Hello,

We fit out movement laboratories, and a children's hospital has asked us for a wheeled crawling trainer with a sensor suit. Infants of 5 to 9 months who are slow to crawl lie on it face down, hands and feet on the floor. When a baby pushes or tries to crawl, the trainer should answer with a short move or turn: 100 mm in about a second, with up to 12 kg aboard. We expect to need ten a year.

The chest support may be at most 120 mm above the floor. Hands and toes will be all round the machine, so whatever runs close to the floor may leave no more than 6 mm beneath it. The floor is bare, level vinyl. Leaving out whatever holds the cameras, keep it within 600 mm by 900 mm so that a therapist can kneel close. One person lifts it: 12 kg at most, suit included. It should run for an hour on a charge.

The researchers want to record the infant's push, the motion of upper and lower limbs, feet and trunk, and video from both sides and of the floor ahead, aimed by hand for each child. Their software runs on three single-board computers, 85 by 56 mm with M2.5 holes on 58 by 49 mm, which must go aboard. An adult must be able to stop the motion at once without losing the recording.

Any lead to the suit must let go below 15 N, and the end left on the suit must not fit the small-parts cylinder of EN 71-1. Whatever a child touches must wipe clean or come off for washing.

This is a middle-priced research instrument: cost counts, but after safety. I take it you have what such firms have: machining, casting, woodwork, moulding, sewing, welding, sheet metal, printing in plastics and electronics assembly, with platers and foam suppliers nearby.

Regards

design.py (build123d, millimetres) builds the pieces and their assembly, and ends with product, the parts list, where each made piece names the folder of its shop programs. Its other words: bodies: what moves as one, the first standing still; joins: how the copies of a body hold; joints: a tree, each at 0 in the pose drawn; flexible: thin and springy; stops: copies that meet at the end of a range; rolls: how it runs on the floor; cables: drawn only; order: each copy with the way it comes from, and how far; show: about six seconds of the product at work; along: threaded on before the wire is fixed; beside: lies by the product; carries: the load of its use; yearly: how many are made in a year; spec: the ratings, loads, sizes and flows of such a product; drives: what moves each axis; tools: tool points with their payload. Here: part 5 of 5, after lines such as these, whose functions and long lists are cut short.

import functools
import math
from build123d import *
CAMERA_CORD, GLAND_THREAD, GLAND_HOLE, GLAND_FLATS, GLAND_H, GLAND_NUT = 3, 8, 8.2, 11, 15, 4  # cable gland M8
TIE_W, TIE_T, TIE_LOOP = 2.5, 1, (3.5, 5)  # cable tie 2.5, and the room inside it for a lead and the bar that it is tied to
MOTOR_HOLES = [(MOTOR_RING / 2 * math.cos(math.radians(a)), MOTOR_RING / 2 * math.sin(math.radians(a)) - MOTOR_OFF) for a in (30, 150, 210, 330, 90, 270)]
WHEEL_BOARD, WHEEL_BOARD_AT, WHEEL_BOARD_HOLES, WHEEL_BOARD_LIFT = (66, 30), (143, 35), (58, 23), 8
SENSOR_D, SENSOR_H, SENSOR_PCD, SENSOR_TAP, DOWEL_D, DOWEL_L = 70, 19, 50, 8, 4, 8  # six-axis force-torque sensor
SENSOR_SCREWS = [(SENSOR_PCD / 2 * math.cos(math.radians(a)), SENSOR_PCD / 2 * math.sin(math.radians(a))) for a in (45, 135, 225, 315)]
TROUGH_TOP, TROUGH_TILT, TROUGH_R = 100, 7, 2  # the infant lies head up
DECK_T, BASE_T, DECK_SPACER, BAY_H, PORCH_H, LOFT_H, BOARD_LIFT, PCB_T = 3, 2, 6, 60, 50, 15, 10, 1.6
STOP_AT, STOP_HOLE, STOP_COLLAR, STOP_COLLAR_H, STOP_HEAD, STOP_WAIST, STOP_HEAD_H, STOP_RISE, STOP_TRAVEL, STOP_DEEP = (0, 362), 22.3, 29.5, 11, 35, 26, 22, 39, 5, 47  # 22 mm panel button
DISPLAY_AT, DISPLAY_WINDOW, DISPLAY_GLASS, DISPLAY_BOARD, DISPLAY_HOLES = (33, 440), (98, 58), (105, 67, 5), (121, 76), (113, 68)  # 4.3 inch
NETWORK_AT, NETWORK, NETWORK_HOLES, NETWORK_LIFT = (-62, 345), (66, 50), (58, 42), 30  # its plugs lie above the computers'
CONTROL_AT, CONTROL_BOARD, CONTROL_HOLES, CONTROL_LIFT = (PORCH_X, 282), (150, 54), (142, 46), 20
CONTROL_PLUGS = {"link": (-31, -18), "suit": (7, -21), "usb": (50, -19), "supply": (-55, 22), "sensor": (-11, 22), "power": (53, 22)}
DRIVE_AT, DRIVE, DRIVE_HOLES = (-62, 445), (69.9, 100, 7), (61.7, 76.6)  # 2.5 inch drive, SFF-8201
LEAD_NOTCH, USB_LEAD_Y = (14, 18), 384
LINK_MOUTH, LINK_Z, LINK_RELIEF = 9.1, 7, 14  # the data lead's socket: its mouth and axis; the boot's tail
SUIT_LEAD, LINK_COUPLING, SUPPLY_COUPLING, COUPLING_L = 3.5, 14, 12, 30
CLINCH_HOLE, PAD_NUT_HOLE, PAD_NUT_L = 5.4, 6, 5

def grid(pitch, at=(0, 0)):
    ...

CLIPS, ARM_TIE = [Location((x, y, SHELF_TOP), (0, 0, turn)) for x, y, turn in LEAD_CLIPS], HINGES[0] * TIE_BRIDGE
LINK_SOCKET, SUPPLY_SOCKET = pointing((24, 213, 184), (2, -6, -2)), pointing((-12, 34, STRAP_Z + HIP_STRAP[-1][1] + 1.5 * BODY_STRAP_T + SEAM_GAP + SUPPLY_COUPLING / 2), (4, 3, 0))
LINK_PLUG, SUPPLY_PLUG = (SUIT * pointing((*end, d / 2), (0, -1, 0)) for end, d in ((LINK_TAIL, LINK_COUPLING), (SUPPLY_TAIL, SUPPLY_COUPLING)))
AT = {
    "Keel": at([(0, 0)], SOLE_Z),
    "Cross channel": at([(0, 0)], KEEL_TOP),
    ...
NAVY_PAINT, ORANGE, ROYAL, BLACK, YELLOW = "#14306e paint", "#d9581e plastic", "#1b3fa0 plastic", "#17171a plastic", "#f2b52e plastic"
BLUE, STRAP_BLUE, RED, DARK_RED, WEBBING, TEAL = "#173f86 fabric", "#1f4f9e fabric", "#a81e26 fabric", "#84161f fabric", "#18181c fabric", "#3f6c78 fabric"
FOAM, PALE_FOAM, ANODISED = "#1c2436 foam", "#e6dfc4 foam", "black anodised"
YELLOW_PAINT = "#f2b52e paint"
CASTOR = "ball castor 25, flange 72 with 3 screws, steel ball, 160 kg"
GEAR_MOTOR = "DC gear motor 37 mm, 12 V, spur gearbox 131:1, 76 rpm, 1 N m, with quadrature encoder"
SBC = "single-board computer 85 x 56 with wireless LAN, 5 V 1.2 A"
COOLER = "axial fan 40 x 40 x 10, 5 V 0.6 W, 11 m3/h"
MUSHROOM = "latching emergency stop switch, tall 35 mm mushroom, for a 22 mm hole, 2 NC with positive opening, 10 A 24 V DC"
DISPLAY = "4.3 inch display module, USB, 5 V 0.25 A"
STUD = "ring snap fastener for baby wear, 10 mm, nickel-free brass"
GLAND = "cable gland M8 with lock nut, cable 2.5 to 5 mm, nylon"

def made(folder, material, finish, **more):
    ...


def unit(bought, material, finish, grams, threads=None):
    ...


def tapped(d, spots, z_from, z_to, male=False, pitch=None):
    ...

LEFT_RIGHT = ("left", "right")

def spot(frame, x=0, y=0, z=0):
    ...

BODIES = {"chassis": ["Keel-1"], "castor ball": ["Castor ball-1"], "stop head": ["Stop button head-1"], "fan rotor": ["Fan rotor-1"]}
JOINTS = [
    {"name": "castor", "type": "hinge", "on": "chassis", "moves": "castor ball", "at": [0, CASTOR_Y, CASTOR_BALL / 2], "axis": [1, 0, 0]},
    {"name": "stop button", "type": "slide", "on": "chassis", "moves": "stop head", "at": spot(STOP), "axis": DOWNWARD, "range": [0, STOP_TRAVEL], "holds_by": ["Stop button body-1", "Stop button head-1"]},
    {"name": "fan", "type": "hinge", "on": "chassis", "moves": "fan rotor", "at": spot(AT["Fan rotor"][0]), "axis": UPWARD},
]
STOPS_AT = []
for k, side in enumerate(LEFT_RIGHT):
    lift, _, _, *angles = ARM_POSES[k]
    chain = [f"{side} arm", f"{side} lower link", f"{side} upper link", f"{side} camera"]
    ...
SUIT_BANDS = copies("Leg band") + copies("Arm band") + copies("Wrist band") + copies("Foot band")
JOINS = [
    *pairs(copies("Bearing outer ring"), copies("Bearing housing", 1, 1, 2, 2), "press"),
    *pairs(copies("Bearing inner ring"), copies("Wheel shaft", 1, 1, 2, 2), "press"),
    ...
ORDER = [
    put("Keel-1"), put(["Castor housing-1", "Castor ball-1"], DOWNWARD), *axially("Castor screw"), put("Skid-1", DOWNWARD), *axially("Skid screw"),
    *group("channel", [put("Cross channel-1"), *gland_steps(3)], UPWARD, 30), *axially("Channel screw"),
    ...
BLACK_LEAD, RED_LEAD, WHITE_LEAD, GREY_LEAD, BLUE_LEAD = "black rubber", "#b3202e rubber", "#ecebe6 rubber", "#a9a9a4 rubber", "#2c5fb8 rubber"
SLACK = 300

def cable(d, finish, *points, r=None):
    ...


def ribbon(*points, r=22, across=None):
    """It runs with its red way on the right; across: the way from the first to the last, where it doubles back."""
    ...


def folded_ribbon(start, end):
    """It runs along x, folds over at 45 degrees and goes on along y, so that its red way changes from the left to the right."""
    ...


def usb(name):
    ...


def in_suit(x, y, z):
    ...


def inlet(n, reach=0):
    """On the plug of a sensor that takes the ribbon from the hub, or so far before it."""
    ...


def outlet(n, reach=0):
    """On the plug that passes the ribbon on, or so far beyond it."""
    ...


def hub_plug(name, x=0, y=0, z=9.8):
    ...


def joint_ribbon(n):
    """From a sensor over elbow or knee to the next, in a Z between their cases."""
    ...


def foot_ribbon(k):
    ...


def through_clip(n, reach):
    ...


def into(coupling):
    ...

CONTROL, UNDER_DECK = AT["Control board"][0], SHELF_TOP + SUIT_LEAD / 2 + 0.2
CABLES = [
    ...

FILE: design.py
    *cable(3, BLACK_LEAD, spot(AT["Display board"][0], DISPLAY_BOARD[0] / 2, -10, -8.6), (152, 430, 259.4), (160, 420, 205), (162, USB_LEAD_Y + 3, 205), (158, USB_LEAD_Y + 3, 238), (108, USB_LEAD_Y + 3, 238), *usb("display"), r=15),
    *cable(4, WHITE_LEAD, spot(CONTROL, *CONTROL_PLUGS["usb"], 7), spot(CONTROL, CONTROL_PLUGS["usb"][0], -50, 7), (66, 226, 190), (118, 240, 190), (140, 320, 200), (154, USB_LEAD_Y - 2, 244), (100, USB_LEAD_Y - 2, 244),
           (62, 386, 230), *usb("control"), r=18),
    *cable(SUIT_LEAD, WHITE_LEAD, spot(CONTROL, *CONTROL_PLUGS["link"], 8), spot(CONTROL, CONTROL_PLUGS["link"][0], -44, 8), *through_clip(0, 15), spot(LINK_SOCKET, z=12), r=11),
    *cable(SUIT_LEAD, WHITE_LEAD, spot(CONTROL, *CONTROL_PLUGS["suit"], 5), spot(CONTROL, CONTROL_PLUGS["suit"][0], -42, 5), (25, 240, UNDER_DECK), (25, 274, UNDER_DECK), (-55, 270, UNDER_DECK),
           (-85, 243, UNDER_DECK), *through_clip(1, 26), (-166, 110, 174), (-172, 40, 170), (-190, -8, 174), *[spot(ARM_TIE, 0, y, TIE_LOOP[1] - SUIT_LEAD / 2) for y in (11, -22)],
           (-172, -76, 104), (-138, -70, 113), (-100, -55, 110), (-62, -8, 134), *into(SUPPLY_SOCKET), r=16),
    *cable(SUIT_LEAD, WHITE_LEAD, *into(LINK_PLUG)[::-1], in_suit(-10, -250, 2.5), in_suit(-24, -165, 2.5), in_suit(-3, -100, 6), in_suit(0, -50, 8),
           hub_plug("link", 0, -58, LINK_Z), hub_plug("link", 0, -42, LINK_Z), hub_plug("link", 0, 0, LINK_Z), r=SLACK),
    *cable(SUIT_LEAD, BLACK_LEAD, *into(SUPPLY_PLUG)[::-1], in_suit(-1, -220, 2.5), in_suit(-3, -175, 2.5), in_suit(3, -100, 6), in_suit(6, -50, 8),
           hub_plug("supply", -2, -68, 8), hub_plug("supply", 0, -30, 12), hub_plug("supply", 0, -8, 14), hub_plug("supply", 0, 0, 6), r=SLACK),
    *ribbon(hub_plug("arm"), hub_plug("arm", 0, 22, 12), in_suit(-8, 160, 24), in_suit(-62, 222, 12), inlet(1, 55), inlet(1)),
    *folded_ribbon(hub_plug("back"), inlet(10)),
    *ribbon(outlet(10), outlet(10, 12), in_suit(-18, 138, 12), inlet(9, 30), inlet(9)),
    *ribbon(outlet(9), outlet(9, 28), in_suit(50, 272, 12), inlet(3, 62), inlet(3)),
    *ribbon(hub_plug("left leg"), hub_plug("left leg", 4, -24, 23), in_suit(-18, 30, 34), in_suit(-24, -6, 15), inlet(5, 60), inlet(5)),
    *ribbon(hub_plug("right leg"), hub_plug("right leg", 0, -22), in_suit(18, -22, 15), inlet(7, 52), inlet(7)),
    *[wire for n in (1, 3, 5, 7) for wire in joint_ribbon(n)], *foot_ribbon(0), *foot_ribbon(1),
]

product = {
    "name": "4 infant crawling trainer with sensor suit",
    "yearly": 10,
    "pieces": {
        "Keel": made("keel", "aluminium 6061-T6", ANODISED),
        "Cross channel": made("cross_channel", "aluminium 5052-H32", NAVY_PAINT),
        "Channel screw": {"bought": "ISO7380 M5x12"},
        "Lead gland": unit(GLAND, "PA6", BLACK, 1.3, tapped(GLAND_THREAD, [(0, 0)], 0, -GLAND_THREAD, male=True, pitch=1.25)),
        "Gland nut": unit(GLAND, "PA6", BLACK, 0.3, tapped(GLAND_THREAD, [(0, 0)], 0, GLAND_NUT, pitch=1.25)),
        "Spine": made("spine", "aluminium 6063-T6", ANODISED),
        "Spine screw": {"bought": "ISO7380 M5x10"},
        "Spine foam": made("spine_foam", "foam", FOAM),
        "Spine cover": made("spine_cover", "fabric", DARK_RED),
        "Castor housing": unit(CASTOR, "steel", "zinc steel", 329),
        "Castor ball": unit(CASTOR, "bearing steel", "chrome", 64),
        "Castor screw": {"bought": "ISO7380 M5x8"},
        "Skid": made("skid", "acetal (POM)", BLACK),
        "Skid screw": {"bought": "ISO7380 M4x8"},
        "Left guard holder": made("left_guard_holder", "PA12", ORANGE),
        "Right guard holder": made("right_guard_holder", "PA12", ORANGE),
        "Guard": made("guard", "silicone", "#d9581e rubber"),
        "Nose screw": {"bought": "ISO7380 M4x10"},
        "Post": made("post", "aluminium 6063-T6", ANODISED),
        "Post block": made("post_block", "aluminium 6061-T6", "aluminium"),
        "Post foot screw": {"bought": "ISO7380 M4x12"},
        "Post side screw": {"bought": "ISO7380 M4x10"},
        "Post foam": made("post_foam", "foam", FOAM),
        "Post cover": made("post_cover", "fabric", DARK_RED),
        "Motor block": made("motor_block", "aluminium 6061-T6", "aluminium"),
        "Block screw": {"bought": "ISO7380 M4x10"},
        "Gear motor": unit(GEAR_MOTOR, "steel", "zinc steel", 200, tapped(3, MOTOR_HOLES, 0, -3)),
        "Gear motor shaft": unit(GEAR_MOTOR, "steel", "steel", 7),
        "Motor screw": {"bought": "ISO4762 M3x6"},
        "Bearing housing": made("bearing_housing", "aluminium 6061-T6", "aluminium"),
        "Housing screw": {"bought": "ISO7380 M4x12"},
        "Bearing outer ring": {"bought": "BEARING 608"},
        "Bearing inner ring": {"bought": "BEARING 608"},
        "Bearing spacer": made("bearing_spacer", "stainless steel 303", "stainless steel"),
        "Circlip": unit("bore circlip DIN 472 22 x 1, groove 23 x 1.1", "spring steel", "blackened spring steel", 1),
        "Wheel shaft": made("wheel_shaft", "stainless steel 303", "stainless steel"),
        "Coupling set screw": {"bought": "ISO4026 M4x6"},
        "Wheel key": unit("parallel key DIN6885 A 2 x 2 x 8, steel C45", "steel C45", "steel", 0.24),
        "Wheel hub": made("wheel_hub", "aluminium 6061-T6", "aluminium"),
        "Tyre": made("tyre", "TPU", "#b9bdb2 rubber"),
        "Wheel washer": unit("fender washer M3, 12 x 1, zinc steel", "mild steel", "zinc steel", 0.8),
        "Wheel screw": {"bought": "ISO7380 M3x8"},
        "Fender": made("fender", "PA12", "#141c3c plastic"),
        "Fender screw": {"bought": "ISO7380 M3x8"},
        "Wheel board": made("wheel_board", "FR4", "green plastic"),
        "Wheel board standoff": unit("hexagon standoff M2.5 x 8, female-female, 5 across flats, brass", "brass", "brass", 1.1, tapped(2.5, [(0, 0)], 0, WHEEL_BOARD_LIFT)),
        "Wheel board foot screw": {"bought": "ISO7380 M2.5x6"},
        "Wheel board screw": {"bought": "ISO7380 M2.5x6"},
        "Pod shell": made("pod_shell", "aluminium 5052-H32", NAVY_PAINT),
        "Shell screw": {"bought": "ISO7380 M3x6", "finish": "blackened steel"},
        "Clinch nut": {"bought": "CLINCH M4"},
        "Pod cover": made("pod_cover", "fabric", BLUE),
        "Cover patch": made("cover_patch", "fabric", BLUE),
        "Cover tab": made("cover_tab", "fabric", BLUE),
        "Hinge bracket": made("hinge_bracket", "PA12", ROYAL),
        "Bracket screw": {"bought": "ISO7380 M4x12"},
        "Hinge pin": made("hinge_pin", "PVC", "white plastic"),
        "Pin screw": {"bought": "TAPPING 3.5x38"},
        "Arm knuckle": made("arm_knuckle", "PA12", ROYAL),
        "Clamp screw": {"bought": "ISO4762 M4x18"},
        "Clamp nut": {"bought": "ISO10511 M4"},
        "Arm tube": made("arm_tube", "aluminium 6061-T4", ANODISED),
        "Inner arm foam": made("inner_arm_foam", "foam", FOAM),
        "Outer arm foam": made("outer_arm_foam", "foam", FOAM),
        "Inner arm sleeve": made("inner_arm_sleeve", "fabric", BLUE),
        "Outer arm sleeve": made("outer_arm_sleeve", "fabric", BLUE),
        "Camera mount": made("camera_mount", "PA12", BLACK),
        "Camera link": made("camera_link", "PA12", BLACK),
        "Thumb screw": unit("knurled thumb screw M5 x 20, with collar, head 20 x 11.5", "steel", "blackened steel", 16.7, tapped(5, [(0, 0)], 0, -20, male=True)),
        "Thumb screw nut": {"bought": "ISO4032 M5"},
        "Camera case": made("camera_case", "PA12", BLACK),
        "Nose camera case": made("nose_camera_case", "PA12", BLACK),
        "Camera module": unit("USB camera module 25 x 25, 720p, M12 wide-angle lens, 5 V 0.15 A", "FR4", BLACK, 9),
        "Camera back": made("camera_back", "PA12", BLACK),
        "Cable tie": {**unit("cable tie 2.5 x 100, nylon, 80 N", "PA6", BLACK, 0.1), "flexible": True},
        "Camera screw": {"bought": "TAPPING 2.2x19", "finish": "blackened steel"},
        "Force sensor": unit("six-axis force-torque sensor 70 x 19, 500 N, 30 N m, CAN, 5 V 0.1 A", "aluminium", "aluminium", 190, tapped(5, SENSOR_SCREWS, 0, SENSOR_TAP) + tapped(5, SENSOR_SCREWS, SENSOR_H, SENSOR_H - SENSOR_TAP)),
        "Sensor dowel": {"bought": "ISO2338 4x8"},
        "Sensor foot screw": {"bought": "ISO7380 M5x14"},
        "Platform screw": {"bought": "ISO7380 M5x10"},
        "Overload stop": made("overload_stop", "acetal (POM)", BLACK),
        "Overload stop screw": {"bought": "ISO7380 M4x14"},
        "Platform": made("platform", "aluminium 6061-T6", "aluminium"),
        "Pad spacer": unit("aluminium round spacer M4 x 4, plain, outside 8", "aluminium", "aluminium", 0.4),
        "Pad underside": made("pad_underside", "fabric", RED),
        "Pad board": made("pad_board", "plywood", "plywood"),
        "Pad nut": unit("barbed knock-in nut for wood M4 x 6, with flange, for a 6 mm hole", "mild steel", "zinc steel", 1, tapped(4, [(0, 0)], -PAD_NUT_L, 1)),
        "Pad screw": {"bought": "ISO7380 M4x14"},
        "Left bolster": made("left_bolster", "foam", PALE_FOAM),
        "Right bolster": made("right_bolster", "foam", PALE_FOAM),
        "Pad wedge": made("pad_wedge", "foam", PALE_FOAM),
        "Pad cover": made("pad_cover", "fabric", RED),
        "Wedge boxing": made("wedge_boxing", "fabric", RED),
        "Left bolster top": made("left_bolster_top", "fabric", RED),
        "Right bolster top": made("right_bolster_top", "fabric", RED),
        "Left bolster boxing": made("left_bolster_boxing", "fabric", RED),
        "Right bolster boxing": made("right_bolster_boxing", "fabric", RED),
        "Hip strap": made("hip_strap", "fabric", STRAP_BLUE),
        "Chest strap": made("chest_strap", "fabric", STRAP_BLUE),
        "Shelf underside": made("shelf_underside", "fabric", DARK_RED),
        "Shelf foam": made("shelf_foam", "foam", FOAM),
        "Shelf plate": made("shelf_plate", "aluminium 6061-T6", "aluminium"),
        "Harness grommet": unit("open grommet, bore 22, for a 28 mm hole in 4 mm plate", "rubber", "black rubber", 2.4),
        "Shelf screw": {"bought": "ISO10642 M4x12"},
        "Shelf cover": made("shelf_cover", "fabric", DARK_RED),
        "Shelf sign": made("shelf_sign", "fabric", "#f2b52e fabric"),
        "Lead clip": unit("P-clip for a 3.5 mm cable, 9.5 wide, nylon", "PA6", BLACK, 0.4),
        "Clip screw": {"bought": "ISO7380 M3x8", "finish": "blackened steel"},
        "Deck spacer": unit("aluminium round spacer M4 x 6, plain, outside 8", "aluminium", "aluminium", 0.6),
        "Base deck": made("base_deck", "aluminium 5052-H32", ANODISED),
        "Deck grommet": unit("open grommet, bore 22, for a 28 mm hole in 2 mm sheet", "rubber", "black rubber", 1.8),
        "Deck screw": {"bought": "ISO7380 M4x12"},
        "Bay standoff": unit("hexagon standoff M3 x 60, female-female, 5.5 across flats, aluminium", "aluminium", "aluminium", 4, tapped(3, [(0, 0)], 0, 8) + tapped(3, [(0, 0)], BAY_H, BAY_H - 8)),
        "Porch standoff": unit("hexagon standoff M3 x 50, female-female, 5.5 across flats, aluminium", "aluminium", "aluminium", 3.3, tapped(3, [(0, 0)], 0, 8) + tapped(3, [(0, 0)], PORCH_H, PORCH_H - 8)),
        "Standoff foot screw": {"bought": "ISO7380 M3x8"},
        "Board standoff": unit("hexagon standoff M2.5 x 10, female-female, 5 across flats, brass", "brass", "brass", 1.4, tapped(2.5, [(0, 0)], 0, BOARD_LIFT)),
        "Control board standoff": unit("hexagon standoff M2.5 x 20, female-female, 5 across flats, brass", "brass", "brass", 3, tapped(2.5, [(0, 0)], 0, 8) + tapped(2.5, [(0, 0)], CONTROL_LIFT, CONTROL_LIFT - 8)),
        "Switch standoff": unit("hexagon standoff M2.5 x 30, female-female, 5 across flats, brass", "brass", "brass", 4.8, tapped(2.5, [(0, 0)], 0, 8) + tapped(2.5, [(0, 0)], NETWORK_LIFT, NETWORK_LIFT - 8)),
        "Board foot screw": {"bought": "ISO7380 M2.5x6"},
        "Board screw": {"bought": "ISO7380 M2.5x6"},
        "Computer": unit(SBC, "FR4", "green plastic", 26),
        "Computer sockets": unit(SBC, "steel", "nickel", 16),
        "Computer heat sink": unit(SBC, "aluminium", "aluminium", 3),
        "Memory card": unit("microSD card, 32 GB", "PC", BLACK, 0.25),
        "USB plug": unit("USB type A plug, moulded onto its lead", "PVC", BLACK, 5),
        "Network switch": unit("Ethernet switch board, 3 ports, 5 V 0.2 A", "FR4", "#30363a plastic", 32),
        "Network plug": unit("RJ45 plug with latch and boot, on a slim patch lead", "PC", "#2c5fb8 plastic", 3),
        "Power board": made("power_board", "FR4", "green plastic"),
        "Fuse board": made("fuse_board", "FR4", "green plastic"),
        "Control board": made("control_board", "FR4", BLACK),
        "Battery cradle": made("battery_cradle", "PA12", BLACK),
        "Cradle insert": {"bought": "INSERT M3x4"},
        "Cradle screw": {"bought": "ISO7380 M3x6"},
        "Battery": unit("lithium polymer battery pack 4S, 14.8 V, 5 Ah, in a hard case, with 15 A fuse, balancing protection board and thermistor", "lithium polymer", "#39466e plastic", 520),
        "Battery strap": made("battery_strap", "fabric", WEBBING),
        "Battery door": made("battery_door", "aluminium 5052-H32", ANODISED),
        "Door insert": {"bought": "INSERT M3x4"},
        "Door screw": {"bought": "ISO7380 M3x6", "finish": "blackened steel"},
        "Rear wall": made("rear_wall", "acrylic", YELLOW),
        "Battery wall": made("battery_wall", "acrylic", YELLOW),
        "Battery socket": unit("snap-in panel socket, keyed, three poles, 15 A", "PA6", YELLOW, 3),
        "Battery plug": unit("keyed plug with shrouded contacts, three poles, 15 A, on the pack's lead", "PA6", YELLOW, 3),
        "Switch wall": made("switch_wall", "acrylic", YELLOW),
        "Main switch": unit("snap-in rocker main switch, single pole, 10 A 24 V DC", "PA6", BLACK, 4),
        "Charging socket": unit("keyed round panel socket GX12, four pins, 5 A, for the 16.8 V charger", "brass", "nickel", 7, tapped(12, [(0, 0)], 0, -9, male=True, pitch=1)),
        "Socket nut": unit("panel nut M12 x 1, 15 across flats", "brass", "nickel", 1.7, tapped(12, [(0, 0)], 0, 2.5, pitch=1)),
        "Middle deck": made("middle_deck", "acrylic", YELLOW),
        "Converter": unit("step-down converter, 9 to 24 V in, 5 V 10 A out, potted", "aluminium", "aluminium", 55),
        "Converter screw": {"bought": "ISO7380 M3x10"},
        "Converter nut": {"bought": "ISO10511 M3"},
        "Fan frame": unit(COOLER, "PBT-GF30", BLACK, 10),
        "Fan rotor": unit(COOLER, "PBT-GF30", "dark grey plastic", 7),
        "Fan screw": {"bought": "ISO7380 M3x18"},
        "Fan nut": {"bought": "ISO10511 M3"},
        "Storage drive": unit("solid-state drive 2.5 inch, 500 GB, USB, 5 V 0.5 A", "aluminium", "dark grey paint", 50, tapped(3, grid(DRIVE_HOLES), 0, 4)),
        "Storage screw": {"bought": "ISO7380 M3x6"},
        "Loft standoff": unit("male-female hexagon standoff M3 x 15 + 8, 5.5 across flats, aluminium", "aluminium", "aluminium", 1.1, tapped(3, [(0, 0)], 0, -8, male=True) + tapped(3, [(0, 0)], LOFT_H, LOFT_H - 8)),
        "Middle deck screw": {"bought": "ISO7380 M3x8", "finish": "blackened steel"},
        "Lid": made("lid", "aluminium 5052-H32", YELLOW_PAINT),
        "Lid screw": {"bought": "ISO7380 M3x8"},
        "Stop button body": unit(MUSHROOM, "PA6", BLACK, 14, tapped(22, [(0, 0)], -0.5, -13, male=True, pitch=1.5)),
        "Stop button head": unit(MUSHROOM, "PA6", "#b3202e plastic", 9),
        "Stop button nut": unit(MUSHROOM, "PA6", "grey plastic", 4, tapped(22, [(0, 0)], 0, 6, pitch=1.5)),
        "Stop button contacts": unit(MUSHROOM, "PA6", "grey plastic", 28),
        "Display glass": unit(DISPLAY, "glass", "#b8dcf5 plastic", 55),
        "Display board": unit(DISPLAY, "FR4", "#1d3f8f plastic", 35, tapped(2.5, grid(DISPLAY_HOLES), 0, -6)),
        "Display screw": {"bought": "ISO7380 M2.5x8", "finish": "blackened steel"},
        "Porch roof": made("porch_roof", "acrylic", YELLOW),
        "Roof screw": {"bought": "ISO7380 M3x8"},
        "Left stack strap": made("left_stack_strap", "fabric", WEBBING),
        "Right stack strap": made("right_stack_strap", "fabric", WEBBING),
        "Strap buckle": unit("ladder-lock buckle for 25 mm webbing", "acetal (POM)", BLACK, 2.5),
        "Suit back": made("suit_back", "fabric", TEAL),
        "Left suit front": made("left_suit_front", "fabric", TEAL),
        "Right suit front": made("right_suit_front", "fabric", TEAL),
        "Placket band": made("placket_band", "fabric", TEAL),
        "Suit sleeve": made("suit_sleeve", "fabric", TEAL),
        "Suit leg": made("suit_leg", "fabric", TEAL),
        "Limb hook tape": made("limb_hook_tape", "fabric", TEAL),
        "Limb loop tape": made("limb_loop_tape", "fabric", TEAL),
        "Leg band": made("leg_band", "fabric", WEBBING),
        "Arm band": made("arm_band", "fabric", WEBBING),
        "Wrist band": made("wrist_band", "fabric", WEBBING),
        "Foot band": made("foot_band", "fabric", "#9dbfba fabric"),
        "Wide hook tab": made("wide_hook_tab", "fabric", WEBBING),
        "Narrow hook tab": made("narrow_hook_tab", "fabric", WEBBING),
        "Shoulder tab": made("narrow_hook_tab", "fabric", WEBBING),
        "Spine lining": made("spine_lining", "fabric", WEBBING),
        "Neck pocket": made("neck_pocket", "fabric", WEBBING),
        "Press stud cap": unit(STUD, "brass", "#6f9a9c paint", 0.35),
        "Press stud socket": unit(STUD, "brass", "nickel", 0.4),
        "Press stud post": unit(STUD, "brass", "nickel", 0.3),
        "Press stud ball": unit(STUD, "brass", "nickel", 0.35),
        "Hub carrier": made("hub_carrier", "PA12", BLACK),
        "Suit hub board": made("suit_hub_board", "FR4", BLACK),
        "Hub cover": made("hub_cover", "PA12", BLACK),
        "Hub screw": {"bought": "TAPPING 2.2x9.5", "finish": "blackened steel"},
        "Sensor case": made("sensor_case", "PA12", "#2446b4 plastic"),
        "Sensor board": made("sensor_board", "FR4", BLACK),
        "Link socket": unit("magnetic breakaway socket, four poles, polarised, parts at 10 N, moulded onto its lead", "PVC", "white plastic", 5),
        "Link plug": unit("magnetic breakaway plug, four poles, polarised, parts at 10 N, moulded onto its lead", "PVC", "white plastic", 13),
        "Supply socket": unit("magnetic breakaway socket, two poles, polarised, 2 A, parts at 10 N, moulded onto its lead", "PVC", "white plastic", 4),
        "Supply plug": unit("magnetic breakaway plug, two poles, polarised, 2 A, parts at 10 N, moulded onto its lead", "PVC", BLACK, 10),
        "Link boot": unit("boot of an RJ45 plug, moulded onto its lead", "PVC", "#e4dfcf plastic", 3),
    },
    "bodies": BODIES,
    "joins": JOINS,
    "joints": JOINTS,
    "stops": STOPS_AT,
    "rolls": {"along": [0, -1, 0], "wheels": [["left wheel", "Tyre-1"], ["right wheel", "Tyre-2"], ["castor", "Castor ball-1"]]},
    # An assist of 100 mm in a second with a 12 kg infant asks 0.55 N m and 240 degrees a second of each wheel.
    "drives": [{"joint": f"{side} wheel", "by": [f"Gear motor-{k + 1}", f"Gear motor shaft-{k + 1}"], "rated": 1, "peak": 2, "speed": 400} for k, side in enumerate(LEFT_RIGHT)],
    "tools": [{"on": "Platform-1", "at": [0, 0, TROUGH_TOP], "payload_kg": 12}],
    "carries": [{"on": ["Pad cover-1"], "newtons": 120}],
    "beside": ["Suit back-1", *SUIT_BANDS, "Link plug-1", "Supply plug-1"],
    "spec": {"grams": 10700, "volts": 14.8, "watts": 45, "run_hours": 1},
    # Supply: a 4S lithium polymer pack, 14.8 V 5 Ah, with its own fuse, through the keyed plug in the battery wall, the 10 A fuse on the power board and the main switch. Its white core is the thermistor's.
    #   Charging: the maker's 16.8 V 2 A charger, by the four-pin socket, a 3 A fuse and a diode. It reads the pack's thermistor, and a link in its plug drops the motor relay.
    #   Motor rail, 14.8 V 6 A: through the stop button's first NC contact, the relay, and a transistor that raises the rail in about 20 ms (under 1 A of inrush).
    #     The relay's coil runs through the second NC contact, the relay's own second contact, a transistor that the charger's link turns off, and one on the control board.
    #     A start pulse bridges that own contact for 40 ms. Nothing in the coil's circuit comes from the motor rail, so neither its charge nor a pushed wheel can close the relay.
    #     The control board reads the rail before the button, behind it and behind the relay, and refuses to start if a contact has stuck.
    #     Each wheel board (4 A fuse; four-core lead: rail, return, I2C at 5 V) has an ATtiny1614 and a DRV8871, limited to 2.9 A and pulsed down to 12 V; a six-core lead takes the motor and its encoder.
    #   Logic rail, 5 V 10 A, from the converter to the fuse board, not cut by the stop button: three computers (1.2 A each; fuses of 2, 3 and 2 A), network switch (0.2 A; 0.5 A), control board (0.5 A; 1 A).
    #     The second computer feeds the fan, and by USB the three cameras and the drive; the third's USB takes the display and the control board, which has a TVS array at its socket.
    #     The control board feeds and reads the force sensor (CAN), and the suit (0.5 A fuse) by a CAN lead and a supply lead, each with its breakaway coupling.
    #   Suit, 3.3 V from the hub: four ribbon chains behind an I2C switch carry the twelve inertial sensors, 2, 3, 4 and 3 of them. Each ribbon enters an inlet and leaves an outlet, so the nth sensor answers to the nth pick line.
    # Each lead ends in a keyed plug. Wheels (JST XH, which are alike), charger (Micro-Fit) and force sensor (JST GH) have four poles each, and none fits another's socket.
    "cables": CABLES,
    "order": ORDER,
    "show": [
        {"move": {"roll": 100}, "seconds": 1},
        {"move": {"roll": 200, "left camera tilt": -20, "right camera tilt": -20}, "seconds": 1},
        {"move": {"roll": 300, "fan": 1440}, "seconds": 1},
        {"move": {"stop button": STOP_TRAVEL}, "seconds": 0.5},
        {"move": {"left arm": 40, "right arm": 45, "left camera swing": -25, "right camera swing": -25, "left camera lean": -15, "right camera lean": 15}, "seconds": 1.2},
        {"move": {"left arm": 0, "right arm": 0, "left camera swing": 0, "right camera swing": 0, "left camera lean": 0, "right camera lean": 0,
                  "left camera tilt": 0, "right camera tilt": 0, "stop button": 0}, "seconds": 1.3},
    ],
}
